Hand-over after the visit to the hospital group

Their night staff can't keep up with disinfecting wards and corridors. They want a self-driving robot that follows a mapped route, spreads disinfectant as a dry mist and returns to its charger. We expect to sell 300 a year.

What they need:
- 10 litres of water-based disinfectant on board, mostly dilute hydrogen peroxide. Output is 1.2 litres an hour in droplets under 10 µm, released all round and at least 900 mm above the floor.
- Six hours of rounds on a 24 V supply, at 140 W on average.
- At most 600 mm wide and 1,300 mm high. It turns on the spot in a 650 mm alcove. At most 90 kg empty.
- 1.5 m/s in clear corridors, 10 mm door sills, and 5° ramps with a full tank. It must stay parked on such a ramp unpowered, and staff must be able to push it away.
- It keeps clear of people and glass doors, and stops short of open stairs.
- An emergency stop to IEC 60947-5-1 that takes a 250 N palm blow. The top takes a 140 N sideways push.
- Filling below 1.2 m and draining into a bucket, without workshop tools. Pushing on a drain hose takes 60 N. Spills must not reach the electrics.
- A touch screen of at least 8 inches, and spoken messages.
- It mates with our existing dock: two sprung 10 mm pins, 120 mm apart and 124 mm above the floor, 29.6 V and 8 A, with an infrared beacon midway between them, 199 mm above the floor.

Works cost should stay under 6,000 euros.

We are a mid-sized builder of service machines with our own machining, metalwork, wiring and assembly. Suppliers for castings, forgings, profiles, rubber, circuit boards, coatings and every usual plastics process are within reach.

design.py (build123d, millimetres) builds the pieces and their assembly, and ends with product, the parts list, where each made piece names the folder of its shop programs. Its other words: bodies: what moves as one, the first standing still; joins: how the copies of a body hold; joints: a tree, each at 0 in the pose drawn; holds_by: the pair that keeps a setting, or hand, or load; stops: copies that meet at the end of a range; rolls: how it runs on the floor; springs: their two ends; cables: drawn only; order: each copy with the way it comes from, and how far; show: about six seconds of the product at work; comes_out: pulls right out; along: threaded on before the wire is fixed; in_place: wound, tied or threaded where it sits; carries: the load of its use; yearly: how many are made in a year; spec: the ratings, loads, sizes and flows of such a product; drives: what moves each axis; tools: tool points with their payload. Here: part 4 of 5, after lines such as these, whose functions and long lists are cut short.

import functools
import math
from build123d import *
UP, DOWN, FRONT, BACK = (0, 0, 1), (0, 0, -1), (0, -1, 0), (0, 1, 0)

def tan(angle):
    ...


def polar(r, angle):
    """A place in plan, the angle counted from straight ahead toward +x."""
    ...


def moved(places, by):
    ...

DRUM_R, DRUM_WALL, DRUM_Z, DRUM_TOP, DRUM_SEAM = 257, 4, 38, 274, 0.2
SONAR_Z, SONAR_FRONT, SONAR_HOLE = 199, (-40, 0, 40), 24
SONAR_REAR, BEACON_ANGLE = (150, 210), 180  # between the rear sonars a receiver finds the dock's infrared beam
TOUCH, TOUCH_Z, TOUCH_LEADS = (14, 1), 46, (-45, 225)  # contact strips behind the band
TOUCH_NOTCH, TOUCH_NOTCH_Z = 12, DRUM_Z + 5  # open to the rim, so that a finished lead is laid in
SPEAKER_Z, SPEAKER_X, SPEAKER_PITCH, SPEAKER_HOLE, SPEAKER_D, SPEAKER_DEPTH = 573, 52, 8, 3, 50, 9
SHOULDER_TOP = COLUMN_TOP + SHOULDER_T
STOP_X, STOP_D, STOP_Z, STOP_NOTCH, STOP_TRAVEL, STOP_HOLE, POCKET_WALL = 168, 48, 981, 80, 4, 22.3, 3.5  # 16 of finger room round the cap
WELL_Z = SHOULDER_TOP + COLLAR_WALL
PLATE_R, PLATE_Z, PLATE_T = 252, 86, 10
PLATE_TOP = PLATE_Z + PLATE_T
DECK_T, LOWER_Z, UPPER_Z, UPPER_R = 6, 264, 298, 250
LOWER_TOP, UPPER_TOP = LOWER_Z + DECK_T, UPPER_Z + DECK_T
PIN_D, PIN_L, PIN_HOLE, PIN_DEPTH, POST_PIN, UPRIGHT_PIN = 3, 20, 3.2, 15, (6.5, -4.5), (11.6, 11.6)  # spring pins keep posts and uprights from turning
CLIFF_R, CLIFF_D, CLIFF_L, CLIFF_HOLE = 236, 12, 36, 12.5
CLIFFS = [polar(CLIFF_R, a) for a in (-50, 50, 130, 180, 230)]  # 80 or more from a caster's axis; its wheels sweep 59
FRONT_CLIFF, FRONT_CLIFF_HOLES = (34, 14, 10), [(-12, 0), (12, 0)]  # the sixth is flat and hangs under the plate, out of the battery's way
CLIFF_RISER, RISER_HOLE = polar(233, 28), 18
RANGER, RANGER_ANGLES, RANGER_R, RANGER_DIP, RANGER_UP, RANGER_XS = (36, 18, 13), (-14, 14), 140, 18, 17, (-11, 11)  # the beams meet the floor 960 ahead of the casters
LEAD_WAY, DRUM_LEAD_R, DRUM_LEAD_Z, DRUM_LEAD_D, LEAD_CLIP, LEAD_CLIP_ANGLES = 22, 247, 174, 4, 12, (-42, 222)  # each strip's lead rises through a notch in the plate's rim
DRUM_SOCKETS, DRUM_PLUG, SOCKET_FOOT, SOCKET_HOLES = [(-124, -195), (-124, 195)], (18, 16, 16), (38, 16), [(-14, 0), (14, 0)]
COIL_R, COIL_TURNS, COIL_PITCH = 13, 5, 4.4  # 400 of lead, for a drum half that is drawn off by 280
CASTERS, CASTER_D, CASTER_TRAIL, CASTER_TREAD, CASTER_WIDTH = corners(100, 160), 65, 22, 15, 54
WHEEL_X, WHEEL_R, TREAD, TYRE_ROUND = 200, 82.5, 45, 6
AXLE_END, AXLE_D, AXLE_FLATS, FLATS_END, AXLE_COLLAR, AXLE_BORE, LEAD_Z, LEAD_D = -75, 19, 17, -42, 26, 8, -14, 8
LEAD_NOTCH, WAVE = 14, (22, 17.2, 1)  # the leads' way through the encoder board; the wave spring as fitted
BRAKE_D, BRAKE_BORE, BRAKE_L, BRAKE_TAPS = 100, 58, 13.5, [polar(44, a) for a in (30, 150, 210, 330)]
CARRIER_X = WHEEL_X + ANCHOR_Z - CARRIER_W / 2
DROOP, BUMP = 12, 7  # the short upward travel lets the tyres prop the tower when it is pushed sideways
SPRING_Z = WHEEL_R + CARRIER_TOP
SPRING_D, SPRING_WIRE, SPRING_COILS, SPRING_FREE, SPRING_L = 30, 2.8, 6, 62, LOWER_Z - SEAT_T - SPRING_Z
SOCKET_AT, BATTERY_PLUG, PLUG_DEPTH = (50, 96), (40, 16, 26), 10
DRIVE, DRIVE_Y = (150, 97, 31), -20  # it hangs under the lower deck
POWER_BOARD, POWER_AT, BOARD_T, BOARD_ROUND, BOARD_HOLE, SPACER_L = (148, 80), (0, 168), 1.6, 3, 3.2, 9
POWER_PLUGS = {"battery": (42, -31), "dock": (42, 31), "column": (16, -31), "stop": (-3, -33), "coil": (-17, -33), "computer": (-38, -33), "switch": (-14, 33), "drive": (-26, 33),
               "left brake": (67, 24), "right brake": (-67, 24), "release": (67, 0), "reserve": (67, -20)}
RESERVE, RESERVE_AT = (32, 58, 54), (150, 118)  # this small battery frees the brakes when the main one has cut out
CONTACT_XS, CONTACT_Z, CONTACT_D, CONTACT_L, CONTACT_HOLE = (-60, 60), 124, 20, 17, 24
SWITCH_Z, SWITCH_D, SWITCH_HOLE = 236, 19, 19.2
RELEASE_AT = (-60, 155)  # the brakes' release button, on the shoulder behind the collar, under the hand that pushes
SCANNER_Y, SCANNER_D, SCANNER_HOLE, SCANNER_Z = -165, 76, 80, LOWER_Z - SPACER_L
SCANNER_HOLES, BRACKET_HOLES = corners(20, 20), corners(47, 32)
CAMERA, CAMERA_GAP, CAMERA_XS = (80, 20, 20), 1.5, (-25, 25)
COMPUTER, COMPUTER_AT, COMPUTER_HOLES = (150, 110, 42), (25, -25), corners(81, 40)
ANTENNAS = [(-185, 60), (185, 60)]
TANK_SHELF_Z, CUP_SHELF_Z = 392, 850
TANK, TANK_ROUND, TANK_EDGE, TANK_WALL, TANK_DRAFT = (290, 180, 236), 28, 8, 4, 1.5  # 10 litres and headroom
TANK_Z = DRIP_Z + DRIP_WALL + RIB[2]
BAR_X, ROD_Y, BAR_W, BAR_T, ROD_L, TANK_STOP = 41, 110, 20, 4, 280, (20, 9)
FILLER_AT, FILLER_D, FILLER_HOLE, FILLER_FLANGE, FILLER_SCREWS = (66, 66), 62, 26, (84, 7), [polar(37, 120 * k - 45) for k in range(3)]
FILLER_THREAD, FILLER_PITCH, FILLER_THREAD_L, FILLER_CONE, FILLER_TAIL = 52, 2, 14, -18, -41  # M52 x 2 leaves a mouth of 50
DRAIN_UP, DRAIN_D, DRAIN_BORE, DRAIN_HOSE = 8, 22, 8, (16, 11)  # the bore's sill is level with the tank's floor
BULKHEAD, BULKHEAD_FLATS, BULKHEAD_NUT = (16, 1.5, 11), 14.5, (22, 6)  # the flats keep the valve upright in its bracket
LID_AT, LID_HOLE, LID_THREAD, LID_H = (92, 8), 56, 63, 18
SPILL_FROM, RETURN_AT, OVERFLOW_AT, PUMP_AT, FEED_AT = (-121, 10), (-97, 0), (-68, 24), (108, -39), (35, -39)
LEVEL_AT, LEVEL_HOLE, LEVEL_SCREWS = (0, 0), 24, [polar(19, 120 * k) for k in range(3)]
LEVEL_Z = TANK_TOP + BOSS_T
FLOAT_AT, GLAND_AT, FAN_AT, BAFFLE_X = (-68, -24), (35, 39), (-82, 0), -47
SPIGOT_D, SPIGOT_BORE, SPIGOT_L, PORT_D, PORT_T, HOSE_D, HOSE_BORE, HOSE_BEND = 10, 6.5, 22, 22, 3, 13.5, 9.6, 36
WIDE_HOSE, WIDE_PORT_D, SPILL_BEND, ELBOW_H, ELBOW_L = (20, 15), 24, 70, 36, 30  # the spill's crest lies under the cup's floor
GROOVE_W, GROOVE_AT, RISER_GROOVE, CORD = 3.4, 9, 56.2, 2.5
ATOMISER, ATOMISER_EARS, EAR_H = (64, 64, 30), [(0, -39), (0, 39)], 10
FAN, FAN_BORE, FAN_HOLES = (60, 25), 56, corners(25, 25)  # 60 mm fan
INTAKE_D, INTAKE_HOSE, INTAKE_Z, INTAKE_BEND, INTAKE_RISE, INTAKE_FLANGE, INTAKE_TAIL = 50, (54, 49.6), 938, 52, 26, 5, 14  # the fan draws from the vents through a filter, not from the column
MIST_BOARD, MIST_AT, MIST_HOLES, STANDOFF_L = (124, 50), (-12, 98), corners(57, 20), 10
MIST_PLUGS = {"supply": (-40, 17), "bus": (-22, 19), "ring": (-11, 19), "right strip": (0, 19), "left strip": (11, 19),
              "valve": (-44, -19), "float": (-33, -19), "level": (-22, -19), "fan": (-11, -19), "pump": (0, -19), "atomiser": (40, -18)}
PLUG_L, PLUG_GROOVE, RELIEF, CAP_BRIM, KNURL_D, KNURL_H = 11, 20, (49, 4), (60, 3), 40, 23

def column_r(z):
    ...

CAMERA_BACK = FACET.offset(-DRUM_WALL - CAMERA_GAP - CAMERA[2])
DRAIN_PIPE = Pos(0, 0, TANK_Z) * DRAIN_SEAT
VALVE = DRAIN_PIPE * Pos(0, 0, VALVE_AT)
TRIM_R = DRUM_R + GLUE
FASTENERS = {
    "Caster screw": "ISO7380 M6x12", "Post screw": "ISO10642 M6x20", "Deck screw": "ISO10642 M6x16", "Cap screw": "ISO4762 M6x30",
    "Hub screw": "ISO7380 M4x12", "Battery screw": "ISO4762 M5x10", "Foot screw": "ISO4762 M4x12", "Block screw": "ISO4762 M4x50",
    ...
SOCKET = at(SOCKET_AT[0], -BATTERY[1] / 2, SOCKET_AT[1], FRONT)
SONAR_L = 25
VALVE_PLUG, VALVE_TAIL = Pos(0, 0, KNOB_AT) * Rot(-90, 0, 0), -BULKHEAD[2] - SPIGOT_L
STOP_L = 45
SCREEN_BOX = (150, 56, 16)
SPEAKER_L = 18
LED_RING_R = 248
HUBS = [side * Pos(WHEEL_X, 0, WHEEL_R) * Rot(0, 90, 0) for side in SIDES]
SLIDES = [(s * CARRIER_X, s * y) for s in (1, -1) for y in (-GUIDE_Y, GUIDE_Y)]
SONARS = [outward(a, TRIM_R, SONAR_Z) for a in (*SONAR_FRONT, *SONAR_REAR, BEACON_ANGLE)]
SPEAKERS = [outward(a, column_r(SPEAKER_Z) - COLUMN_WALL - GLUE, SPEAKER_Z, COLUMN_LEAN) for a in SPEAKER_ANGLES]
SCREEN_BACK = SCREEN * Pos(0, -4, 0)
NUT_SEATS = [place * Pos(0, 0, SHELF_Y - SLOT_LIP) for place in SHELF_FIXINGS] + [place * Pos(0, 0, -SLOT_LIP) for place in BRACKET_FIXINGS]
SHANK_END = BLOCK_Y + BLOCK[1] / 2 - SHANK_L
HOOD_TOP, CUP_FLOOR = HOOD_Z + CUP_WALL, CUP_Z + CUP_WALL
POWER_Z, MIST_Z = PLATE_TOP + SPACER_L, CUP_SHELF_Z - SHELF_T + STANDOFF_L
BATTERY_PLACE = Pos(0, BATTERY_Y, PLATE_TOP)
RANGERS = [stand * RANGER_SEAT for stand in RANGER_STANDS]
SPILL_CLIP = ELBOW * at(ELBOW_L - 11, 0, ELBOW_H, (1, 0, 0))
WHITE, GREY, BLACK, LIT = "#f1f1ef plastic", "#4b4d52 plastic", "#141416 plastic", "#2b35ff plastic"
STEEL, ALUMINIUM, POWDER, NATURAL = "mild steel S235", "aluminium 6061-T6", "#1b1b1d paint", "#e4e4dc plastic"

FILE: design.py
MADE = {
    "Base plate": (STEEL, POWDER), "Lower deck": (STEEL, POWDER), "Upper deck": (STEEL, POWDER), "Top plate": ("aluminium 5052-H32", "aluminium"),
    "Deck post": (ALUMINIUM, "aluminium"), "Slot post": (ALUMINIUM, "aluminium"), "Guide post": ("hardened shaft steel", "steel"),
    "Spring sleeve": ("acetal (POM)", NATURAL), "Buffer": ("rubber NR", "black rubber"), "Wheel spring": ("spring steel", "blackened steel"),
    "Wheel carrier": (ALUMINIUM, "aluminium"), "Axle cap": (STEEL, "zinc steel"), "Axle": ("alloy steel 42CrMo4", "blackened steel"),
    "Hub shell": (ALUMINIUM, "aluminium"), "Hub cover": (ALUMINIUM, "aluminium"), "Tyre": ("rubber NR", "black rubber"),
    "Battery stop": (STEEL, "zinc steel"), "Battery strap": (STEEL, "zinc steel"), "Sensor bracket": (STEEL, "zinc steel"),
    "Contact block": ("acetal (POM)", BLACK), "Charge contact": ("brass C360", "nickel"), "Power board": ("FR4", "green"), "Mist board": ("FR4", "green"),
    "Upright": ("aluminium 6063-T6", "aluminium"), "Tank shelf": (STEEL, "#b9bcc0 paint"), "Cup shelf": (STEEL, "#b9bcc0 paint"), "Tank bar": ("stainless steel 304", "stainless steel"),
    "Drip tray": ("PVC", "#9aa0a6 plastic"), "Tank": ("HDPE", NATURAL), "Tank port": ("HDPE", NATURAL), "Sensor boss": ("HDPE", NATURAL), "Filler neck": ("PP", GREY),
    "Overflow pipe": ("HDPE", NATURAL), "Suction pipe": ("HDPE", NATURAL), "Filler cap": ("PP", GREY), "Atomising cup": ("PP", "#a9adb1 plastic"),
    "Hood": ("PP", "#a9adb1 plastic"), "Hood gasket": ("foam", "black rubber"), "Riser": ("PP", "#a9adb1 plastic"),
    "Front drum": ("ABS", WHITE), "Rear drum": ("ABS", WHITE), "Bumper band": ("ABS", "#7d8087 plastic"), "Screw cover": ("ABS", WHITE),
    "Sonar bezel": ("ABS", "#2c2d33 plastic"), "Lens window": ("acrylic", BLACK), "Slot liner": ("ABS", BLACK), "Light ring": ("PC", LIT),
    "Front column": ("ABS", WHITE), "Rear column": ("ABS", WHITE), "Skirt hoop": ("ABS", WHITE), "Shoulder": ("ABS", WHITE), "Stop pocket": ("ABS", WHITE),
    "Light strip": ("PC", "#7a6cff plastic"), "Speaker ring": ("ABS", BLACK), "Screen pod": ("ABS", GREY), "Screen clamp": (STEEL, "zinc steel"),
    "Cover bracket": (STEEL, "zinc steel"), "Collar": ("ABS", GREY), "Head gasket": ("rubber EPDM", "black rubber"), "Head funnel": ("PP", WHITE), "Head cap": ("PP", WHITE), "Mist outlet": ("PP", BLACK),
    "Wide port": ("HDPE", NATURAL), "Drain pipe": ("HDPE", NATURAL), "Tray port": ("PVC", "#9aa0a6 plastic"), "Filter box": ("PP", "#a9adb1 plastic"),
    "Brake plate": (STEEL, "zinc steel"), "Ranger bracket": (STEEL, "zinc steel"), "Drain bracket": ("stainless steel 304", "stainless steel"), "Drain hatch": ("PA12", WHITE),
}


def unit(name, finish, grams, **more):
    return {"bought": name, "finish": finish, "grams": grams, **more}


def thread(male, d, pitch, start, end, x=0, y=0):
    return {"male": male, "d": d, "pitch": pitch, "from": [x, y, start], "to": [x, y, end]}


CASTER, SCANNER = "twin-wheel plate castor 65 mm, ball swivel, 50 kg", "2D laser scanner 10 m, 5 V 2.5 W, with motor"
MOTOR, FAN_UNIT = "frameless outer-rotor servo motor 24 V 160 W, 8 N m, 180 rpm", "fan 60 x 25 with brushless motor, IP68, 24 V 4 W"
STOP, DRAIN = "emergency stop switch 22 mm, latching, 2 NC, 24 V 3 A", "PP plug valve DN8, hand lever, M16 x 1.5 bulkhead, two 12 mm hose tails"
LID = "screw lid 63 mm with weld-in neck"
BRAKE = "spring-applied brake 100 x 13.5, 5 N m, 24 V 2 W held by its economiser, 0.6 A to lift"
HOSE = dict(material="silicone", tube=HOSE_D)
BOUGHT = {
    "Caster plate": unit(CASTER, "zinc steel", 190), "Caster fork": unit(CASTER, BLACK, 90), "Caster wheel": unit(CASTER, "#2a2a2c plastic", 120),
    "Stator": unit(MOTOR, "copper", 1250), "Magnet ring": unit(MOTOR, "nickel", 400), "Key": unit("parallel key DIN 6885 A 6 x 6 x 16", "steel", 4),
    "Encoder board": unit("magnetic ring encoder 1400 lines with three Hall sensors, 5 V", "#1d6b3a plastic", 20),
    "Encoder ring": unit("magnetic ring encoder 1400 lines with three Hall sensors, 5 V", BLACK, 12),
    "Brake": unit(BRAKE, "zinc steel", 430, threads=[thread(False, 4, 0.7, FLATS_END, FLATS_END + 7, *p) for p in BRAKE_TAPS]), "Brake disc": unit(BRAKE, "#4a4238 plastic", 25),
    "Outboard bearing inner": {"bought": "BEARING 6003"}, "Outboard bearing outer": {"bought": "BEARING 6003"},
    "Inboard bearing inner": {"bought": "BEARING 6004"}, "Inboard bearing outer": {"bought": "BEARING 6004"},
    "Lip seal": unit("lip seal 20 x 35 x 6", "black rubber", 7, material="rubber NBR"),
    "Guide bush": unit("sealed linear ball bush LM12UU, 12 x 21 x 30", "steel", 42), "Wave spring": unit("bearing preload wave spring 17 x 22, 2 free, 60 N at 1", "blackened steel", 1),
    "Spring pin": unit(f"spring pin ISO 8752 {PIN_D} x {PIN_L}", "blackened steel", 1),
    "Battery": unit("LiFePO4 battery 24 V 45 Ah with protection board, thermistor and RS485", "#1f4f9c plastic", 9500),
    "Reserve battery": unit("LiFePO4 battery 24 V 0.6 Ah with protection board and foot", "#1f4f9c plastic", 190),
    "Battery plug": unit("keyed plug, two poles of 50 A and two for data", BLACK, 30),
    "Servo drive": unit("two-channel servo drive 24 V, 15 A rated and 30 A peak a channel, CAN, with quick-stop input and 2 A brake output", "#25272b paint", 450),
    "Contactor": unit("DC contactor 50 A with mirror contact, coil 24 V 1.6 W", BLACK, 140), "Main fuse": unit("MIDI fuse 40 A 58 V in holder", BLACK, 55),
    "Computer": unit("fanless navigation computer 24 V 20 W with digital inputs, inertial sensor, Wi-Fi and 4G", "#34373c paint", 950),
    "Antenna": unit("adhesive puck antenna, Wi-Fi and 4G", BLACK, 30),
    "Scanner base": unit(SCANNER, BLACK, 120, threads=[thread(False, 3, 0.5, 0, 6, *p) for p in SCANNER_HOLES]), "Scanner head": unit(SCANNER, BLACK, 70),
    "Depth camera": unit("depth camera 80 x 20 x 20, USB 5 V 2 W", BLACK, 40, threads=[thread(False, 3, 0.5, 0, 6, x) for x in CAMERA_XS]),
    "Sonar": unit("ultrasonic ranger 0.25 to 2.5 m, RS485, 5 V", "#2c2d33 plastic", 15), "Dock receiver": unit("infrared docking receiver, RS485, 5 V", "#2c2d33 plastic", 12),
    "Cliff sensor": unit("optical distance switch M12, 20 to 150 mm, 24 V 0.3 W", "nickel", 20, threads=[thread(True, CLIFF_D, 1, 0, CLIFF_L)]), "Cliff nut": {"bought": "ISO4035 M12x1"},
    "Front cliff sensor": unit("flat optical distance switch, 20 to 150 mm, 24 V 0.3 W", BLACK, 12),
    "Floor ranger": unit("time-of-flight distance sensor 0.2 to 8 m, 2 degree beam, 100 Hz, 5 V 0.4 W", BLACK, 10, threads=[thread(False, 3, 0.5, 0, 6, x) for x in RANGER_XS]),
    "Drum socket": unit("keyed socket with foot, eight poles of 3 A", BLACK, 6), "Drum plug": unit("keyed latching plug, eight poles of 3 A", BLACK, 5),
    "Lead clip": unit("self-adhesive cable clip 4 mm", BLACK, 1, material="PA6"),
    "Release button": unit("momentary push switch 19 mm, flush, IP67, 24 V 2 A", "stainless steel", 15, threads=[thread(True, SWITCH_D, 1, 0, -20)]),
    "Contact strip": unit("self-adhesive pressure-sensitive contact strip 14 x 800, closes at 5 N, with end resistor", BLACK, 14),
    "Power switch": unit("latching piezo power switch 19 mm, 24 V 0.2 A", "stainless steel", 15, threads=[thread(True, SWITCH_D, 1, 0, -20)]),
    "Switch nut": unit("panel nut M19x1", "stainless steel", 3, threads=[thread(False, SWITCH_D, 1, 0, 3)]),
    "Stop button": unit(STOP, "stainless steel", 45, threads=[thread(True, 22, 1, 0, -20)]), "Stop cap": unit(STOP, "#e3222a plastic", 20),
    "Stop nut": unit("panel nut M22x1", "stainless steel", 6, threads=[thread(False, 22, 1, 0, 4)]),
    "Display": unit("touch display 10.1 inch 1280 x 800, 12 V 4 W", "#cfeaf8 plastic", 420),
    "Screen computer": unit("display computer 12 V 8 W with 2 x 3 W audio amplifier", "#34373c paint", 160),
    "Speaker": unit("speaker 50 mm 4 ohm 3 W", BLACK, 45), "LED bar": unit("LED bar 24 V 1.5 W", WHITE, 6), "LED ring": unit("flexible LED strip 24 V 8 W, 1.6 m", WHITE, 110),
    "Drain valve": unit(DRAIN, "#8d9296 plastic", 14, material="PP", threads=[thread(True, *BULKHEAD[:2], 0, -BULKHEAD[2])]), "Drain knob": unit(DRAIN, "#2457b5 plastic", 4, material="PP"),
    "Drain nut": unit("panel nut M16x1.5", "#8d9296 plastic", 2, material="PP", threads=[thread(False, *BULKHEAD[:2], 0, BULKHEAD_NUT[1])]),
    "Drain hose": unit("silicone hose 11 x 16", NATURAL, 6, material="silicone", tube=DRAIN_HOSE[0]), "Drain clip": unit("spring hose clip 16 mm", "stainless steel", 2),
    "Spill elbow": unit("weld-in hose elbow 16 mm", NATURAL, 8, material="HDPE"),
    "Lid neck": unit(LID, NATURAL, 20, material="HDPE", threads=[thread(True, LID_THREAD, 3, PORT_T + 3, LID_H)]),
    "Tank lid": unit(LID, BLACK, 16, material="HDPE", threads=[thread(False, LID_THREAD, 3, PORT_T + 3, LID_H)]),
    "Filter": unit("washable filter foam 94 x 154 x 20, 45 ppi", "#26272a rubber", 8, material="foam"), "Fan flange": unit("duct flange 50 mm on a 60 mm square", BLACK, 14, material="ABS"),
    "Air hose": unit("wire-wound silicone ducting 50 mm", "#b5482f rubber", 70, material="silicone", tube=INTAKE_HOSE[0]), "Air clip": unit("spring hose clip 54 mm", "stainless steel", 9),
    "Level sensor": unit("float level sensor 240 mm, reed, 5 V", NATURAL, 45, material="PP"),
    "Float switch": unit("float switch M8, reed, 5 V", NATURAL, 12, material="PP", threads=[thread(True, 8, 1.25, 0, -13)]),
    "Atomiser": unit("ultrasonic atomiser, four 1.7 MHz discs with driver, 24 V 80 W, 1.2 L/h", "stainless steel", 420, material="stainless steel 316"),
    "Fan frame": unit(FAN_UNIT, BLACK, 50), "Fan impeller": unit(FAN_UNIT, BLACK, 20),
    "Pump": unit("diaphragm pump 24 V 6 W, 0.5 L/min", "#3a3d42 plastic", 240, material="PP"),
    "Return valve": unit("solenoid valve 24 V 3 W, normally open, push-fit 10 mm and hose tail", NATURAL, 95, material="PP"),
    "Leak hose": unit("silicone hose 3/8 inch", NATURAL, 25, **HOSE), "Suction hose": unit("silicone hose 3/8 inch", NATURAL, 15, **HOSE), "Feed hose": unit("silicone hose 3/8 inch", NATURAL, 16, **HOSE),
    "Return hose": unit("silicone hose 3/8 inch", NATURAL, 3, **HOSE),
    **{f"{name} hose": unit("silicone hose 15 x 20", NATURAL, grams, material="silicone", tube=WIDE_HOSE[0]) for name, grams in (("Overflow", 7), ("Filler", 50), ("Spill", 118))},
    "Loom grommet": unit("rubber grommet 44 x 38 for 6 mm plate", "black rubber", 6, material="rubber EPDM"),
    "Hose grommet": unit("rubber grommet 20 x 14 for 6 mm plate", "black rubber", 2, material="rubber EPDM"),
    "Spill grommet": unit("rubber grommet 26 x 20 for 6 mm plate", "black rubber", 3, material="rubber EPDM"),
    "Lead grommet": unit("rubber grommet 18 x 12 for 10 mm plate", "black rubber", 2, material="rubber EPDM"),
    "Cable duct": unit("self-adhesive wiring duct 30 x 30", "#9aa0a6 plastic", 110, material="PVC"),
    "Battery pad": unit("self-adhesive EPDM foam pad 40 x 20 x 6", "black rubber", 1, material="foam"),
    "Contact washer": unit("large washer DIN 9021 M4", "stainless steel", 1), "Sealing washer": {"bought": "NYLON M4"},
    "Tank stop": {"bought": "FOOT 20x9"}, "Tank rod": {"bought": f"ROD M4x{ROD_L}"}, "Tank nut": {"bought": "ISO10511 M4"}, "Jam nut": {"bought": "ISO4032 M4"},
    "Wide clip": unit("spring hose clip 20 mm", "stainless steel", 3), "Hose clip": unit("spring hose clip 13 mm", "stainless steel", 2), "Spacer": unit("spacer 3.2 x 7 x 9", "aluminium", 1),
    "Slot nut": unit("T-slot nut M6 for slot 8", "zinc steel", 9, threads=[thread(False, 6, 1, 1.5, -4.5)]),
    "Standoff": {"bought": "STANDOFF M3x10"}, "Gland": {"bought": "GLAND M12"}, "Gland nut": {"bought": "ISO4035 M12x1.5", "material": "stainless steel 316"}, "Float nut": {"bought": "ISO4032 M8"},
    **{f"{name} seal": {"bought": f"ORING {bore}x{CORD}", "material": "rubber FKM"} for name, bore in (("Riser", 56), ("Level", PLUG_GROOVE), ("Well", FILLER_D - 1), ("Float", 8))},
    **{name: {"bought": standard} for name, standard in FASTENERS.items()},

    **{name: {"bought": FASTENERS[name], "material": "stainless steel 316"} for name in ("Short tapping screw", "Long tapping screw", "Fan screw", "Collar screw", "Head screw")},  # in or beside the disinfectant
}
THREADS = {"Filler neck": thread(False, FILLER_THREAD, FILLER_PITCH, 0, -FILLER_THREAD_L), "Filler cap": thread(True, FILLER_THREAD, FILLER_PITCH, -RELIEF[1], -PLUG_L)}


def some(name, first, last):
    return [f"{name}-{k}" for k in range(first, last + 1)]


def each(names, k):
    return [f"{name}-{k}" for name in names]


def put(copies, way=UP, travel=60):
    return {"put": [copies] if isinstance(copies, str) else copies, "from": list(way), "travel": travel}


def group(name, steps, way=UP, travel=60):
    return [{"group": name, "steps": steps}, put("@" + name, way, travel)]


def begin(copy):
    return {"put": [copy]}


def out_of(place, sign=1):
    return tuple(Plane(place).z_dir * sign)


WHEELS = {"left": (1, 1), "right": (2, -1)}
BEHIND_BEZELS = some("Sonar", 1, 5) + ["Dock receiver-1"]
HOSE_ENDS = [("Leak", "Tray port-1"), ("Suction", "Suction pipe-1"), ("Suction", "Pump-1"), ("Feed", "Pump-1"), ("Feed", "Hood-1"), ("Return", "Return valve-1"), ("Return", "Atomising cup-1")]
WIDE_ENDS = [("Overflow", "Overflow pipe-1"), ("Overflow", "Atomising cup-1"), ("Filler", "Wide port-1"), ("Filler", "Filler neck-1"), ("Spill", "Spill elbow-1")]
DRAIN_ENDS = [("Drain", "Drain pipe-1"), ("Drain", "Drain valve-1")]
AIR_ENDS = [("Air", "Fan flange-1"), ("Air", "Filter box-1")]
PINNED = some("Deck post", 1, 4) + 3 * some("Upright", 1, 4) + 2 * ["Upright-4", "Upright-3"]
FIXED = ["Axle", "Key", "Stator", "Encoder board", "Wave spring", "Outboard bearing inner", "Inboard bearing inner", "Wheel carrier", "Axle cap", "Brake", "Brake plate"]
TURNING = ["Hub shell", "Magnet ring", "Tyre", "Hub cover", "Encoder ring", "Lip seal", "Outboard bearing outer", "Inboard bearing outer", "Brake disc"]
HUB_JOINS = [("Key", "Axle", "press"), ("Stator", "Axle", "press"), ("Encoder board", "Stator", "glue"),
             ("Axle cap", "Axle", "clamp"), ("Magnet ring", "Hub shell", "glue"), ("Tyre", "Hub shell", "glue"),
             ("Encoder ring", "Hub cover", "glue"), ("Lip seal", "Hub cover", "press"), ("Outboard bearing outer", "Hub shell", "press"), ("Inboard bearing outer", "Hub cover", "press")]


def wheel_steps(side):
    k, s = WHEELS[side]
    out, inward = (s, 0, 0), (-s, 0, 0)
    return group(f"{side} wheel unit", [
        begin(f"Axle-{k}"), put(f"Key-{k}", DOWN, 20), put(f"Stator-{k}", out), put(f"Encoder board-{k}", inward, 80),
        *group(f"{side} cover", [begin(f"Hub cover-{k}"), put(each(["Inboard bearing inner", "Inboard bearing outer"], k), out, 20), put(f"Encoder ring-{k}", out, 20), put(f"Lip seal-{k}", inward, 20)], inward, 80),
        put(f"Wave spring-{k}", out, 20),
        # Two guide pins in the shell's screw holes run in the cover's, and keep the magnets off the stator until the bearing has found the axle.
        *group(f"{side} rotor", [begin(f"Hub shell-{k}"), put(each(["Outboard bearing inner", "Outboard bearing outer"], k), inward), put(f"Magnet ring-{k}", inward), put(f"Tyre-{k}", out)], out, 70),
        put(some("Hub screw", 6 * k - 5, 6 * k), inward, 20),
        *group(f"{side} brake", [begin(f"Brake plate-{k}"), put(each(["Brake", "Brake disc"], k), out, 20), put(some("Brake screw", 4 * k - 3, 4 * k), inward, 15)], inward, 60),
        *group(f"{side} slide block", [begin(f"Wheel carrier-{k}"), put(some("Guide bush", 4 * k - 3, 4 * k - 2), UP, 35), put(some("Guide bush", 4 * k - 1, 4 * k), DOWN, 35)], UP, 110),
        put(some("Anchor screw", 2 * k - 1, 2 * k), inward, 40), put(f"Axle cap-{k}", DOWN, 30), put(some("Cap screw", 4 * k - 3, 4 * k), DOWN, 40)], UP, 280)


def sonar_steps(numbers):
    return [step for k in numbers for step in (put(f"Sonar bezel-{k}", out_of(SONARS[k - 1]), 20), put(BEHIND_BEZELS[k - 1], out_of(SONARS[k - 1], -1), 30))]


def nut_steps(first, last, travel):
    """Each pin goes in before the nut that stands on it."""
    return [*[put(f"Spring pin-{k + 8}", out_of(NUT_SEATS[k - 1]), 25) for k in range(first, last + 1)], put(some("Slot nut", first, last), UP, travel)]


def cable(d, finish, *way, carried=None, riding=3):
    """Runs through the corners of its way in bends of over three diameters; its first points may ride on another body."""
    points = [Vector(p) for p in way]
    ways = [(b - a).normalized() for a, b in zip(points, points[1:])]
    through = [(points[0], ways[0])]
    for corner, u, v in zip(points[1:], ways, ways[1:]):
        reach = 3.2 * d * tan(u.get_angle(v) / 2)
        through += [(corner - u * reach, u), (corner + v * reach, v)]
    through.append((points[-1], ways[-1]))
    return {"d": d, "finish": finish, "through": [[carried if carried and k < riding else "frame", [round(c, 2) for c in p], [round(c, 3) for c in w]] for k, (p, w) in enumerate(through)]}


def from_power(plug, z, dx=0):
    x, y = moved([POWER_PLUGS[plug]], POWER_AT)[0]
    return (x + dx, y, POWER_Z + BOARD_T), (x + dx, y, z)


def from_mist(plug, z):
    x, y = moved([MIST_PLUGS[plug]], MIST_AT)[0]
    return (x, y, MIST_Z + BOARD_T), (x, y, z)


def to_sonar(angle, dz):
    return (*polar(205, angle), SONAR_Z + dz), (*polar(TRIM_R - SONAR_L, angle), SONAR_Z + dz)


def in_hub(side, d, finish, *way):
    return cable(d, finish, *[(HUBS[WHEELS[side][0] - 1] * Pos(*p)).position for p in way], carried=f"{side} carrier", riding=2 * len(way))


def from_battery(y, z):
    """Out of the plug's side; y and z count from its middle."""
    x, face, middle = (BATTERY_PLACE * SOCKET).position
    return x + BATTERY_PLUG[0] / 2, face - BATTERY_PLUG[1] / 2 + y, middle + z


def up_to_computer(x, y, under, z):
    """Along under the lower deck and up through the front loom hole."""
    return (x, y, under), (x, y, z), (PC_LEFT, y, z)


def from_screen(x):
    return tuple((SCREEN_BACK * Pos(x, 0, -SCREEN_BOX[2] - out)).position for out in (0, 32))


def drum_splice(k):
    """Beside its clip, a drum half's coiled lead parts into the leads of what the half carries."""
    return (*polar(DRUM_LEAD_R, TOUCH_LEADS[k]), DRUM_LEAD_Z)


def coiled_lead(k):
    """From a drum half's plug, in turns about an upright axis, and through its clip."""
    (x, y), side = DRUM_SOCKETS[k], 2 * k - 1
    top, quarters = PLATE_TOP + 2 * DRUM_PLUG[1], 4 * COIL_TURNS
    through = [((x, y, top), UP)]
    for q in range(1, quarters + 1):
        (u, v), (du, dv) = polar(COIL_R, -90 * q), polar(1, -90 * q - 90)
        through.append(((x + u, y - side * (v + COIL_R), DRUM_LEAD_Z - COIL_PITCH * (quarters - q) / 4), (du, -side * dv, COIL_PITCH / (2 * math.pi * COIL_R))))
    for angle in (LEAD_CLIP_ANGLES[k] - side, TOUCH_LEADS[k]):
        through.append(((*polar(DRUM_LEAD_R, angle), DRUM_LEAD_Z), (*polar(1, angle + side * 90), 0)))
    return {"d": DRUM_LEAD_D, "finish": SIGNAL, "through": [["frame", [round(c, 2) for c in p], [round(c, 3) for c in w]] for p, w in through]}


def from_socket(k, z, dx=0):
    """Out of the side that looks toward the battery, and up."""
    (x, y), side, row = DRUM_SOCKETS[k], 2 * k - 1, PLATE_TOP + DRUM_PLUG[1] / 2
    return (x + dx, y - side * DRUM_PLUG[2] / 2, row), (x + dx, y - side * 55, row), (x + dx, y - side * 55, z)


RED, DARK, SIGNAL = "#b3201c rubber", "black rubber", "#6d7178 rubber"
DRIVE_BACK, DRIVE_SIDE, DRIVE_ROW, FUSE_TOP, CONTACTOR_TOP, CLIFF_TOP = DRIVE_Y + DRIVE[1] / 2, DRIVE[0] / 2 - 9, LOWER_Z - 15, PLATE_TOP + 30, PLATE_TOP + 62, PLATE_Z + CLIFF_L
SPLICE_Z = LEAD_Z - 12  # in the axle's bore the motor's cable parts into its leads
BRAKE_X = WHEEL_X + FLATS_END + 4
PC_LEFT, PC_RIGHT, PC_FRONT, PC_BACK = (COMPUTER_AT[k] + s * COMPUTER[k] / 2 for k in (0, 1) for s in (-1, 1))
CAMERA_SIDE = CAMERA_BACK.from_local_coords((-CAMERA[0] / 2, 0, CAMERA[2] / 2))
SCREEN_RISE = from_screen(0)[1].Y

product = {
    "name": "Dry-mist disinfection robot",
    "yearly": 300,
    "pieces": {**{name: {"folder": name.lower().replace(" ", "_"), "material": material, "finish": finish, **({"threads": [THREADS[name]]} if name in THREADS else {})} for name, (material, finish) in MADE.items()}, **BOUGHT},
    "bodies": {
        "frame": ["Base plate-1"],
        **{f"{side} carrier": each(FIXED, k) + some("Guide bush", 4 * k - 3, 4 * k) + some("Cap screw", 4 * k - 3, 4 * k) + some("Brake screw", 4 * k - 3, 4 * k) + some("Anchor screw", 2 * k - 1, 2 * k)
           for side, (k, _) in WHEELS.items()},
        **{f"{side} wheel": each(TURNING, k) + some("Hub screw", 6 * k - 5, 6 * k) for side, (k, _) in WHEELS.items()},
        **{f"caster {part} {k}": [f"Caster {part}-{k}"] for k in range(1, 5) for part in ("fork", "wheel")},
        "scanner head": ["Scanner head-1"], "impeller": ["Fan impeller-1"], "stop cap": ["Stop cap-1"], "drain knob": ["Drain knob-1"], "filler cap": ["Filler cap-1"],
    },
    "joins": [
        *[[f"{a}-{k}", f"{b}-{k}", how] for k in (1, 2) for a, b, how in HUB_JOINS],
        *[[f"Guide bush-{k}", f"Wheel carrier-{(k + 3) // 4}", "glue"] for k in range(1, 9)],
        *[[f"Spring pin-{k}", post, "press"] for k, post in enumerate(PINNED, 1)], ["Battery plug-1", "Battery-1", "press"],
        *[join for k, drum in enumerate(("Front drum-1", "Rear drum-1"), 1) for join in ([f"Drum plug-{k}", f"Drum socket-{k}", "press"], [f"Lead clip-{k}", drum, "glue"])],
        # The rubber buffers are stretched over their posts
        *[join for k in range(1, 5) for join in ([f"Buffer-{k}", f"Guide post-{k}", "press"], [f"Buffer-{k + 4}", f"Guide post-{k}", "press"])],
        *[[copy, "Upper deck-1", "glue"] for copy in some("Antenna", 1, 2)], ["LED ring-1", "Light ring-1", "glue"],
        *[[copy, "Cup shelf-1", "press"] for copy in some("Standoff", 1, 4)], ["Drip tray-1", "Tank shelf-1", "glue"], ["Tray port-1", "Drip tray-1", "glue"],
        *[[f"Tank stop-{k}", f"Upright-{k}", "glue"] for k in range(1, 5)], ["Battery pad-1", "Battery stop-1", "glue"],
        *[[copy, shelf, "glue"] for copy in some("Cable duct", 1, 2) for shelf in ("Tank shelf-1", "Cup shelf-1")],
        # Spin and hot-gas welds in polyethylene; a hot-plate weld in the polypropylene head.
        *[[copy, "Tank-1", "weld"] for copy in ["Wide port-1", "Spill elbow-1", "Tank port-1", "Sensor boss-1", "Lid neck-1", "Drain pipe-1", "Overflow pipe-1", "Suction pipe-1"]],
        ["Head cap-1", "Head funnel-1", "weld"], *[[copy, "Head cap-1", "snap"] for copy in some("Mist outlet", 1, 4)], ["Drain hatch-1", "Rear column-1", "snap"],
        ["Riser seal-1", "Hood-1", "press"], ["Riser seal-2", "Head funnel-1", "press"],  # the riser floats between its ledges on the grip of its O-rings
        ["Return valve-1", "Tank port-1", "press"],  # a push-fit collet, which lets go when its ring is pressed
        # The hoses are stretched over their barbs and held by their clips
        *[[f"{hose} hose-1", end, "press"] for hose, end in HOSE_ENDS + WIDE_ENDS + DRAIN_ENDS + AIR_ENDS],
        *[[f"{clip}-{k}", f"{hose} hose-1", "clamp"] for clip, ends in (("Hose clip", HOSE_ENDS), ("Wide clip", WIDE_ENDS), ("Drain clip", DRAIN_ENDS), ("Air clip", AIR_ENDS)) for k, (hose, _) in enumerate(ends, 1)],
        # ABS is solvent bonded. Trim, lights, display and its computer take adhesive tape, and the screw covers peel off it
        *[[f"Contact strip-{k}", other, "glue"] for k, drum in enumerate(("Front drum-1", "Rear drum-1"), 1) for other in (drum, f"Bumper band-{k}")], *[[copy, "Front drum-1", "glue"] for copy in some("Lens window", 1, 3)],
        *[join for k, sensor in enumerate(BEHIND_BEZELS, 1) for join in ([f"Sonar bezel-{k}", "Front drum-1" if k < 4 else "Rear drum-1", "glue"], [sensor, f"Sonar bezel-{k}", "glue"])],
        *[[f"Screw cover-{k}", "Front drum-1" if k < 3 else "Rear drum-1", "glue"] for k in range(1, 5)],
        ["Stop pocket-1", "Shoulder-1", "glue"], ["Screen pod-1", "Shoulder-1", "glue"], *[[copy, "Front column-1", "glue"] for copy in ("Skirt hoop-1", "Shoulder-1", "Stop pocket-1", "Screen pod-1", "Light strip-1", "Light strip-2")],
        *[join for k in (1, 2) for join in ([f"LED bar-{k}", f"Light strip-{k}", "glue"], [f"Speaker ring-{k}", "Front column-1", "glue"], [f"Speaker-{k}", f"Speaker ring-{k}", "glue"])],
        ["Display-1", "Screen pod-1", "glue"], ["Screen computer-1", "Display-1", "glue"],
    ],
    "joints": [
        *[joint for side, (_, s) in WHEELS.items() for joint in (
            {"name": f"{side} slide", "type": "slide", "on": "frame", "moves": f"{side} carrier", "at": [s * CARRIER_X, 0, WHEEL_R], "axis": UP, "range": [-DROOP, BUMP]},
            {"name": f"{side} wheel", "type": "hinge", "on": f"{side} carrier", "moves": f"{side} wheel", "at": [s * WHEEL_X, 0, WHEEL_R], "axis": [1, 0, 0]})],
        *[joint for k, (x, y) in enumerate(CASTERS, 1) for joint in (
            {"name": f"swivel {k}", "type": "hinge", "on": "frame", "moves": f"caster fork {k}", "at": [x, y, 70], "axis": UP},
            {"name": f"caster {k}", "type": "hinge", "on": f"caster fork {k}", "moves": f"caster wheel {k}", "at": [x, y - CASTER_TRAIL, CASTER_D / 2], "axis": [1, 0, 0]})],
        {"name": "scanner", "type": "hinge", "on": "frame", "moves": "scanner head", "at": [0, SCANNER_Y, SCANNER_Z + 20], "axis": UP},
        {"name": "fan", "type": "hinge", "on": "frame", "moves": "impeller", "at": [*FAN_AT, HOOD_TOP + 10], "axis": UP},
        {"name": "stop", "type": "slide", "on": "frame", "moves": "stop cap", "at": [STOP_X, 0, STOP_Z], "axis": DOWN, "range": [0, STOP_TRAVEL], "holds_by": ["Stop cap-1", "Stop button-1"]},
        {"name": "drain", "type": "hinge", "on": "frame", "moves": "drain knob", "at": list((VALVE * VALVE_PLUG).position), "axis": out_of(VALVE * VALVE_PLUG), "range": [0, 90], "holds_by": ["Drain knob-1", "Drain valve-1"]},
        {"name": "filler", "type": "screw", "on": "frame", "moves": "filler cap", "at": [*FILLER_AT, WELL_Z], "axis": UP, "pitch": FILLER_PITCH, "range": [0, 360 * PLUG_L / FILLER_PITCH], "comes_out": True},
    ],
    "stops": [
        *[stop for side, (k, _) in WHEELS.items() for stop in (
            {"joint": f"{side} slide", "at": BUMP, "between": [f"Guide bush-{4 * k - 3}", f"Buffer-{2 * k + 3}"]},
            {"joint": f"{side} slide", "at": -DROOP, "between": [f"Guide bush-{4 * k - 1}", f"Buffer-{2 * k - 1}"]})],
        *[{"joint": "stop", "at": end, "between": ["Stop cap-1", "Stop button-1"]} for end in (0, STOP_TRAVEL)],
        *[{"joint": "drain", "at": end, "between": ["Drain knob-1", "Drain valve-1"]} for end in (0, 90)],
        {"joint": "filler", "at": 0, "between": ["Filler cap-1", "Filler neck-1"]},
    ],
    "springs": [{"copy": f"Wheel spring-{k}", "from": ["left carrier" if x > 0 else "right carrier", [x, y, SPRING_Z]], "to": ["frame", [x, y, SPRING_Z + SPRING_L]]} for k, (x, y) in enumerate(SLIDES, 1)],
    # 1.5 m/s at most. The drive ramps at 1.5 m/s2, in a quick stop too, which leaves all four casters on the floor.
    "drives": [
        *[{"joint": f"{side} wheel", "by": [f"Stator-{k}", f"Magnet ring-{k}"], "rated": 8, "peak": 15, "speed": 1080, "brake": True} for side, (k, _) in WHEELS.items()],
        {"joint": "scanner", "by": ["Scanner base-1", "Scanner head-1"], "rated": 0.01, "peak": 0.02, "speed": 3600},
        {"joint": "fan", "by": ["Fan frame-1", "Fan impeller-1"], "rated": 0.004, "peak": 0.008, "speed": 30000},
    ],
    "tools": [{"on": "Tank-1", "at": [0, 0, TANK_Z + TANK[2] / 2], "payload_kg": 10}],
    "carries": [{"on": ["Tank-1"], "newtons": 100}],
    "rolls": {"along": FRONT, "wheels": [["left wheel", "Tyre-1"], ["right wheel", "Tyre-2"], *[[f"caster {k}", f"Caster wheel-{k}"] for k in range(1, 5)]]},
    # Rails
    #   24 V battery, 45 Ah, behind its plug and the 40 A main fuse: the contactor and the power board. Both poles are isolated from the frame.
    #   24 V drive, 36 A peak, behind the contactor: the servo drive, on 6 mm2 cables. A resistor charges its capacitors before the contactor closes.
    #   24 V auxiliary, fuse 5 A, behind a MOSFET that the power switch turns on: navigation computer, cliff sensors, converters, stop loop, mist board logic and lights.
    #   24 V mist, fuse 7.5 A, behind relay K1: atomiser, pump, fan and return valve.
    #   24 V release, fuse 2 A, live with the robot off: the brakes, while the release button is held. The reserve battery, charged from the main one, feeds it when that has cut out.
    #   12 V, 1.5 A of 3: the screen.  5 V, 1.2 A of 3: scanner, camera, floor rangers, sonars and dock receiver. Both pass through the computer's ports.
    #   Dock, 29.6 V, 8 A, fuse 15 A: through diodes, so a flat or switched-off robot charges and the contacts are dead off the dock. A divider tells the computer that it is docked.
    # Each wheel motor with its Hall sensors and encoder: one channel of the servo drive, one cable, potted in the axle's bore.
    # Each brake: the drive's brake output, through the power board, 1.2 A for the pair to lift. They lift only while the drive holds the wheels, and fall in on a drive fault
    #   and whenever it loses its supply. To push the robot, staff hold the release button.
    # Stop button, two channels: one drops K1 and the precharge at once and the contactor a second later, the other works the drive's quick stop. The computer reads both
    #   and the contactor's mirror contact, and won't restart if they disagree, or before a reset on the screen.
    # Watchdog: relay K2 has a contact in each stop channel and stays in only while the computer keeps pulsing it, so a hung computer stops the robot as the button does.
    # Floor rangers, cliff sensors and contact strips: the computer's inputs. It runs above 0.3 m/s only straight ahead and while both rangers see the floor, 960 ahead of the casters;
    #   it stops from 1.5 m/s in 900, delay included. Otherwise, and in reverse, it creeps and stops in 45, with a cliff sensor 98 ahead of the casters, and about 50 at a slanting edge.
    # Each drum half: strip, sonars and, behind, dock receiver and power switch share one coiled lead, whose plug is pulled once the half is off.
    # Atomiser, pump, fan, valve, ring and the pair of strips: one MOSFET each on the mist board. Float switch and level sensor: its inputs. Speakers: the screen computer.
    "cables": [
        cable(6, RED, from_battery(0, 0), (138, -158, 192), (138, -118, 192), (138, -118, FUSE_TOP)),  # battery to main fuse
        cable(6, RED, (162, -118, FUSE_TOP), (162, -118, 234), (91, -80, 234), (91, 110, 234), (111, 160, 234), (111, 160, CONTACTOR_TOP)),  # fuse to contactor
        cable(6, RED, (93, 160, CONTACTOR_TOP), (93, 160, DRIVE_ROW), (15, 110, DRIVE_ROW), (15, DRIVE_BACK, DRIVE_ROW)),  # contactor to drive
        cable(6, DARK, from_battery(3, 8), (112, -155, 200), (112, -115, 200), (112, -115, 244), (82, -80, 234), (82, 80, 234), (40, 80, DRIVE_ROW), (40, DRIVE_BACK, DRIVE_ROW)),  # battery minus to drive
        cable(4, RED, *from_power("battery", 180, 2.5), (108, 128, 180), (111, 156, 180), (111, 156, CONTACTOR_TOP)),  # contactor's live stud to power board
        cable(4, DARK, *from_power("battery", 256, -2.5), (38, DRIVE_BACK, 256)),  # drive's minus to power board
        *[cable(4, colour, *from_power("dock", z, dx), (x, 182, z), (x, 182, CONTACT_Z), (x, SHANK_END - 5, CONTACT_Z)) if x < 0 else
          cable(4, colour, *from_power("dock", z, dx), (x + 28, 196, z), (x + 28, 196, CONTACT_Z), (x, 196, CONTACT_Z), (x, SHANK_END - 5, CONTACT_Z))
          for x, colour, z, dx in ((CONTACT_XS[0], DARK, 152, -2.5), (CONTACT_XS[1], RED, 158, 2.5))],  # charging contacts
        cable(4, DARK, *from_power("coil", 145), (10, 116, 145), (102, 116, 145), (102, 141, 145)),  # contactor's coil and mirror contact
        cable(3, DARK, *from_power("reserve", 125), (80, 128, 125), (RESERVE_AT[0] - RESERVE[0] / 2, 128, 125)),  # reserve battery
        cable(3, SIGNAL, *from_power("drive", DRIVE_ROW), (-10, DRIVE_BACK, DRIVE_ROW)),  # precharge, quick stop and brake output
        cable(3, SIGNAL, *from_power("switch", 138), (-30, 170, 138), (-90, 165, 138), *from_socket(1, 138, 5)[::-1]),  # power switch, as far as the rear socket
        cable(3, SIGNAL, (0, DRUM_R - 20, SWITCH_Z), (0, 215, SWITCH_Z), (-100, 212, SWITCH_Z), (*drum_splice(1)[:2], SWITCH_Z), drum_splice(1)),  # power switch
        *[cable(3, DARK, (s * BRAKE_X, 0, WHEEL_R + BRAKE_D / 2), (s * BRAKE_X, 0, 180), (s * BRAKE_X, -40, 212), (s * BRAKE_X, 0, 244), (s * BRAKE_X, 115, 244), (s * 75, 158, 186), *from_power(f"{side} brake", 180)[::-1], carried=f"{side} carrier")
          for side, (_, s) in WHEELS.items()],  # brakes, with a bow for the slides
        cable(3, DARK, *from_power("release", 222), (-40, 167, 222), (*RELEASE_AT, 250), (*RELEASE_AT, SHOULDER_TOP - 20)),  # release button
        *[cable(6, DARK, (s * (WHEEL_X + SPLICE_Z), 0, WHEEL_R), (s * 106, 0, WHEEL_R), (s * 106, 0, 135), (s * 106, -40, 190), (s * 106, DRIVE_Y, DRIVE_ROW), (s * DRIVE_SIDE, DRIVE_Y, DRIVE_ROW), carried=f"{side} carrier")
          for side, (_, s) in WHEELS.items()],  # motors and encoders, with a bow for the slides
        *[in_hub(side, 2.4, RED, (1.2, y, SPLICE_Z), (1.2, y, LEAD_Z + 0.4), (-37.5, y, LEAD_Z + 0.4)) for side in WHEELS for y in (-2.4, 0, 2.4)],  # phase leads
        *[in_hub(side, 2, SIGNAL, (-1.2, 0, SPLICE_Z), (-1.2, 0, LEAD_Z - 1.9), (-16, 0, LEAD_Z - 1.9), (-26, LEAD_NOTCH / 2, LEAD_Z - 1.2)) for side in WHEELS],  # encoders' leads
        cable(6, DARK, *from_power("computer", 215), (-52, 138, 245), (-52, 138, 325), (-35, 70, 325), (-35, PC_BACK, 325)),  # 24 V, 12 V, 5 V, run pulses and sense lines
        cable(6, DARK, *from_power("column", 200), (-67, 156, 240), (-67, 156, 895), *from_mist("supply", 895)[::-1]),  # 24 V to the mist board
        cable(4, RED, *from_power("stop", 210), (-53, 155, 245), (-53, 155, 975), (120, 140, 975), (150, 70, 975), (150, 70, 910), (STOP_X, 0, 910), (STOP_X, 0, STOP_Z - STOP_L)),  # both stop channels
        cable(4, SIGNAL, (-18, PC_BACK, 335), (-18, 100, 335), (-58, 146, 335), (-58, 146, 885), *from_mist("bus", 885)[::-1]),  # RS485 to the mist board
        cable(4, SIGNAL, (0, SCANNER_Y, SCANNER_Z), (0, SCANNER_Y, 238), (-70, SCANNER_Y, 238), *up_to_computer(-98, 6, 238, 322)),  # scanner
        cable(4, SIGNAL, CAMERA_SIDE, (-75, CAMERA_SIDE.Y, CAMERA_SIDE.Z), *up_to_computer(-112, 11, CAMERA_SIDE.Z, 332)),  # depth camera
        cable(4, SIGNAL, (-DRIVE_SIDE, 18, DRIVE_ROW), *up_to_computer(-98, 18, DRIVE_ROW, 322)),  # CAN to the drive
        cable(4, SIGNAL, *from_socket(0, 203), (-114, -110, 203), *up_to_computer(-114, 23, 215, 332)),  # front socket
        cable(4, SIGNAL, *from_socket(1, 203), (-104, 115, 203), *up_to_computer(-104, 27, 215, 322)),  # rear socket
        coiled_lead(0), coiled_lead(1),
        *[cable(2.5, SIGNAL, (*polar(TRIM_R, a), TOUCH_NOTCH_Z), (*polar(DRUM_LEAD_R, a), TOUCH_NOTCH_Z), drum_splice(k)) for k, a in enumerate(TOUCH_LEADS)],  # contact strips
        *[cable(3, SIGNAL, *to_sonar(a, 4)[::-1], (*polar(215, TOUCH_LEADS[k]), DRUM_LEAD_Z), drum_splice(k)) for k, a in enumerate((SONAR_FRONT[0], SONAR_REAR[1]))],  # sonars and dock receiver, in two chains
        *[cable(3, SIGNAL, *to_sonar(a, -4)[::-1], *to_sonar(b, 4)) for a, b in (SONAR_FRONT[:2], SONAR_FRONT[1:], (SONAR_REAR[1], BEACON_ANGLE), (BEACON_ANGLE, SONAR_REAR[0]))],
        cable(2.5, SIGNAL, from_battery(-4, 9), (100, -162, 201), (100, -162, 252), (60, -100, 252), (-86, -100, 252), *up_to_computer(-91, 12, 256, 314)),  # battery's data
        cable(3, SIGNAL, (FRONT_CLIFF[0] / 2, -CLIFF_R, PLATE_Z - 7), (*CLIFF_RISER, PLATE_Z - 7), (*CLIFF_RISER, 150), (*CLIFFS[1], 150), (*CLIFFS[1], CLIFF_TOP)),  # cliff sensors, in three looms
        cable(3, SIGNAL, (*CLIFFS[2], CLIFF_TOP), (*CLIFFS[2], 165), (120, 205, 165), (*CLIFFS[3], 165), (*CLIFFS[3], CLIFF_TOP)),
        cable(3, SIGNAL, (*CLIFFS[3], CLIFF_TOP), (*CLIFFS[3], 160), (-85, 212, 160), (-100, 152, 160), (*CLIFFS[4], 160), (*CLIFFS[4], CLIFF_TOP)),
        cable(3, SIGNAL, (*CLIFFS[4], CLIFF_TOP), (*CLIFFS[4], 215), (-117, 118, 215), *up_to_computer(-117, 29, 227, 337)),
        cable(3, SIGNAL, (*CLIFFS[0], CLIFF_TOP), (*CLIFFS[0], 232), (-120, -90, 232), *up_to_computer(-120, 15, 232, 337)),
        cable(3, SIGNAL, (*CLIFFS[1], CLIFF_TOP), (*CLIFFS[1], 257), (70, -92, 257), (-104, -92, 257), *up_to_computer(-104, 5, 257, 328)),
        *[cable(3, SIGNAL, *[(seat * Pos(s * (RANGER[0] / 2 + out), 0, RANGER[2] / 2)).position for out in (0, 18)], (s * 45, PC_FRONT - 15, 318), (s * 45, PC_FRONT, 318)) for s, seat in zip((-1, 1), RANGERS)],  # floor rangers
        *[cable(3, DARK, (start, -10, 336), (x, -10, 336), (x, y, 336), (x, y, UPPER_TOP + 12)) for start, (x, y) in zip((PC_LEFT, PC_RIGHT), ANTENNAS)],  # antennas
        cable(6, DARK, (0, PC_FRONT, 325), (0, SCREEN_RISE, 325), *from_screen(0)[::-1]),  # screen: 12 V and Ethernet
        *[cable(3, DARK, *from_screen(x), (x, SCREEN_RISE, SPEAKER_Z), (place * Pos(0, 0, -SPEAKER_DEPTH - SPEAKER_L)).position) for x, place in zip((-42, 42), SPEAKERS)],  # speakers
        cable(4, DARK, *from_mist("atomiser", 915), (*GLAND_AT, 915), (*GLAND_AT, 810), (27, 27, 780), (27, 27, CUP_FLOOR + ATOMISER[2])),
        cable(3, DARK, *from_mist("pump", 890), (20, 55, 935), (PUMP_AT[0], 18, 935), (PUMP_AT[0], 18, CUP_SHELF_Z + 40)),
        cable(3, DARK, *from_mist("fan", 903), (FAN_AT[0], 48, 903), (FAN_AT[0], 48, 872), (FAN_AT[0], FAN[0] / 2, 872)),
        cable(3, DARK, *from_mist("valve", 885), (-162, 79, 885), (-162, 79, 671), (-162, -25, 671), (RETURN_AT[0] - 14, -25, 671)),
        cable(3, SIGNAL, *from_mist("float", 892), (-158, 70, 892), (-158, 70, 662), (-158, -52, 662), (FLOAT_AT[0], -52, 662), (*FLOAT_AT, 662), (*FLOAT_AT, CUP_FLOOR - 13)),
        cable(3, SIGNAL, *from_mist("level", 899), (-154, 61, 899), (-154, 61, 702), (-20, 50, 702), (*LEVEL_AT, 702), (*LEVEL_AT, LEVEL_Z + 10)),
        cable(3, DARK, *from_mist("ring", 880), (-68, 140, 880), (-68, 140, 315), (*polar(LED_RING_R, 220), 315)),
        *[cable(3, DARK, *from_mist(f"{side} strip", 892), (s * 172, 58, 892), (s * 172, 58, 752), (s * 172, 0, 752), (s * (column_r(752) - 3.1), 0, 752)) for side, (_, s) in WHEELS.items()],
    ],
    "order": [
        begin("Base plate-1"),
        put(some("Cliff sensor", 1, 5), DOWN, 50), put(some("Cliff nut", 1, 5), UP, 45), put("Lead grommet-1", UP, 20), put("Front cliff sensor-1", DOWN, 20), put(some("Spacer screw", 9, 10), DOWN, 20),
        put(some("Drum socket", 1, 2), UP, 20), put(some("Foot screw", 22, 25), UP, 20),
        *[put(each(["Caster plate", "Caster fork", "Caster wheel"], k), DOWN, 100) for k in range(1, 5)], put(some("Caster screw", 1, 16), DOWN, 20),
        *[step for k in range(1, 5) for step in group(f"deck post {k}", [begin(f"Deck post-{k}"), put(f"Spring pin-{k}", DOWN, 20)])],
        put(some("Guide post", 1, 4)), put(some("Post screw", 1, 6) + some("Guide screw", 1, 2), DOWN, 25), put(some("Buffer", 1, 4), UP, 180),
        *wheel_steps("left"), *wheel_steps("right"), put(some("Wheel spring", 1, 4), UP, 100),
        put(some("Buffer", 5, 8), UP, 90), put(some("Spring sleeve", 1, 4), UP, 90),
        put(some("Battery strap", 1, 2), UP, 180), *group("rear stop", [begin("Battery stop-1"), put("Battery pad-1", FRONT, 20)], UP, 180), put(some("Battery screw", 1, 6), UP, 20),
        put(["Contactor-1", "Main fuse-1", "Reserve battery-1"], UP, 180), put(some("Foot screw", 1, 4) + some("Foot screw", 26, 27), UP, 20),
        *[step for k in (1, 2) for step in group(f"contact {k}", [begin(f"Contact block-{k}"), put(f"Charge contact-{k}", BACK, 20), put(f"Contact washer-{k}", FRONT, 10), put(f"Contact screw-{k}", FRONT, 30)], UP, 180)],
        put(some("Block screw", 1, 4)), put(some("Spacer", 1, 4)), put("Power board-1", UP, 170), put(some("Spacer screw", 1, 4), UP, 20),
        *group("sensor deck", [
            begin("Lower deck-1"), put(some("Loom grommet", 1, 2) + ["Hose grommet-1", "Spill grommet-1"], UP, 15), put(some("Slot post", 1, 4)), put(some("Deck screw", 1, 4), DOWN, 20), put(some("Spacer", 5, 8), DOWN, 20),
            *group("sensors", [begin("Sensor bracket-1"), put(["Scanner base-1", "Scanner head-1"]), put(some("Small screw", 1, 4), DOWN, 10),
                               put("Depth camera-1", CAMERA_BACK.z_dir, 30), put(some("Small screw", 5, 6), -CAMERA_BACK.z_dir, 10)], DOWN),
            put(some("Spacer screw", 5, 8), DOWN, 20), put("Servo drive-1", DOWN), put(some("Foot screw", 5, 8), DOWN, 20)]),
        put(some("Deck screw", 5, 10) + some("Guide screw", 3, 4), UP, 20), put("Slot liner-1"), put(some("Trim screw", 1, 4), UP, 15),
        *group("tower", [begin("Upper deck-1"), put(some("Loom grommet", 3, 4) + ["Hose grommet-2", "Spill grommet-2"], UP, 15),
                         *[step for k in range(1, 5) for step in group(f"upright {k}", [begin(f"Upright-{k}"), put(f"Spring pin-{k + 4}", DOWN, 20)])], put(some("Deck screw", 11, 14), DOWN, 20)]),
        put(some("Deck screw", 15, 18), UP, 20),
        put("Light ring-1", UP, 700), put(some("Trim screw", 5, 10), UP, 15), put(["LED ring-1", "Computer-1", "Antenna-1", "Antenna-2"], UP, 700), put(some("Trim screw", 11, 14), UP, 15),
        *[step for k, seat in enumerate(RANGERS, 1) for step in group(f"ranger {k}", [
            begin(f"Ranger bracket-{k}"), put(f"Floor ranger-{k}", out_of(seat), 20), put(some("Small screw", 2 * k + 9, 2 * k + 10), out_of(seat, -1), 10)])], put(some("Trim screw", 19, 22), UP, 15),
        *nut_steps(1, 4, 650), *group("tank shelf", [begin("Tank shelf-1"), put(some("Tank rod", 1, 4), UP, 20), put(some("Jam nut", 1, 4), DOWN, 40)], UP, 640),
        put(["Shelf screw-1", "Shelf screw-2"], FRONT, 15), put(["Shelf screw-3", "Shelf screw-4"], BACK, 15),
        *group("drip tray", [begin("Drip tray-1"), put("Tray port-1", DOWN, 20)], UP, 640), put(some("Tank stop", 1, 2), BACK, 15), put(some("Tank stop", 3, 4), FRONT, 15),
        *group("tank", [begin("Tank-1"), put("Drain pipe-1", out_of(DRAIN_PIPE), 20), put(["Tank port-1", "Wide port-1", "Sensor boss-1"], UP, 20), put("Spill elbow-1", UP, 20), put(["Lid neck-1", "Tank lid-1"], UP, 20), put(["Overflow pipe-1", "Suction pipe-1"], UP, 240),
                        *group("drain", [begin("Drain bracket-1"), put(["Drain valve-1", "Drain knob-1"], out_of(VALVE), 40), put("Drain nut-1", out_of(VALVE, -1), 40),
                                         put("Drain hose-1", out_of(VALVE, -1), 30), put(some("Drain clip", 1, 2), out_of(VALVE, -1))], out_of(VALVE), 30),
                        *group("level sensor", [begin("Level sensor-1"), put("Level seal-1", DOWN, 250)], UP, 250), put(some("Long tapping screw", 5, 7), UP, 20)], UP, 620),
        put(some("Tank bar", 1, 2), UP, 390), put(some("Tank nut", 1, 4), UP, 25), put(some("Drain screw", 1, 2), BACK, 15),
        put("Hose clip-1", DOWN, 20), {"put": ["Leak hose-1"], "in_place": "threaded"},
        put("Return valve-1", UP, 380), put(["Suction hose-1", "Return hose-1", "Overflow hose-1", "Filler hose-1"], UP, 380),
        put(["Hose clip-2", "Hose clip-6", "Wide clip-1", "Wide clip-3"], UP, 380), put(["Hose clip-3", "Hose clip-7", "Wide clip-2"], UP, 380), *nut_steps(5, 8, 190),
        *group("mist maker", [
            begin("Cup shelf-1"), put(some("Standoff", 1, 4), DOWN, 15), put("Filter box-1", BACK, 40), put(some("Long tapping screw", 8, 9), FRONT, 20),
            *group("cup", [begin("Atomising cup-1"), put(["Atomiser-1", "Float seal-1"], UP, 150), put("Float switch-1", UP, 150), put("Float nut-1", DOWN, 20), put(some("Short tapping screw", 1, 2), UP, 15)], UP, 170),
            put("Hood gasket-1", UP, 20),
            *group("hood", [begin("Hood-1"), put("Gland-1", UP, 20), put("Gland nut-1", DOWN, 20), put(["Fan frame-1", "Fan impeller-1"]), put("Fan flange-1", UP, 20), put(some("Fan screw", 1, 4), UP, 45)], UP, 70),
            put("Pump-1"), put(some("Trim screw", 15, 18), UP, 20), put(some("Foot screw", 9, 18), UP, 20), put("Mist board-1"), put(some("Small screw", 7, 10), UP, 10),
            *group("feed", [begin("Feed hose-1"), put(["Hose clip-4", "Hose clip-5"], DOWN, 20)], UP, 70)], UP, 340),
        put(["Shelf screw-5", "Shelf screw-6"], FRONT, 15), put(["Shelf screw-7", "Shelf screw-8"], BACK, 15),
        *nut_steps(9, 10, 520), *nut_steps(11, 12, 70), put(some("Cover bracket", 1, 4), BACK, 70),
        put(["Bracket screw-1", "Bracket screw-3"], (1, 0, 0), 15), put(["Bracket screw-2", "Bracket screw-4"], (-1, 0, 0), 15),
        put("Cable duct-1", FRONT, 20), {"put": ["Cable duct-2"], "path": [[0, 5, 0], [-12, 0, 0], [0, 70, 0]]}, put("Wide clip-5", out_of(SPILL_CLIP), 20), {"put": ["Spill hose-1"], "in_place": "threaded"}, put("Wide clip-4", UP, 20),
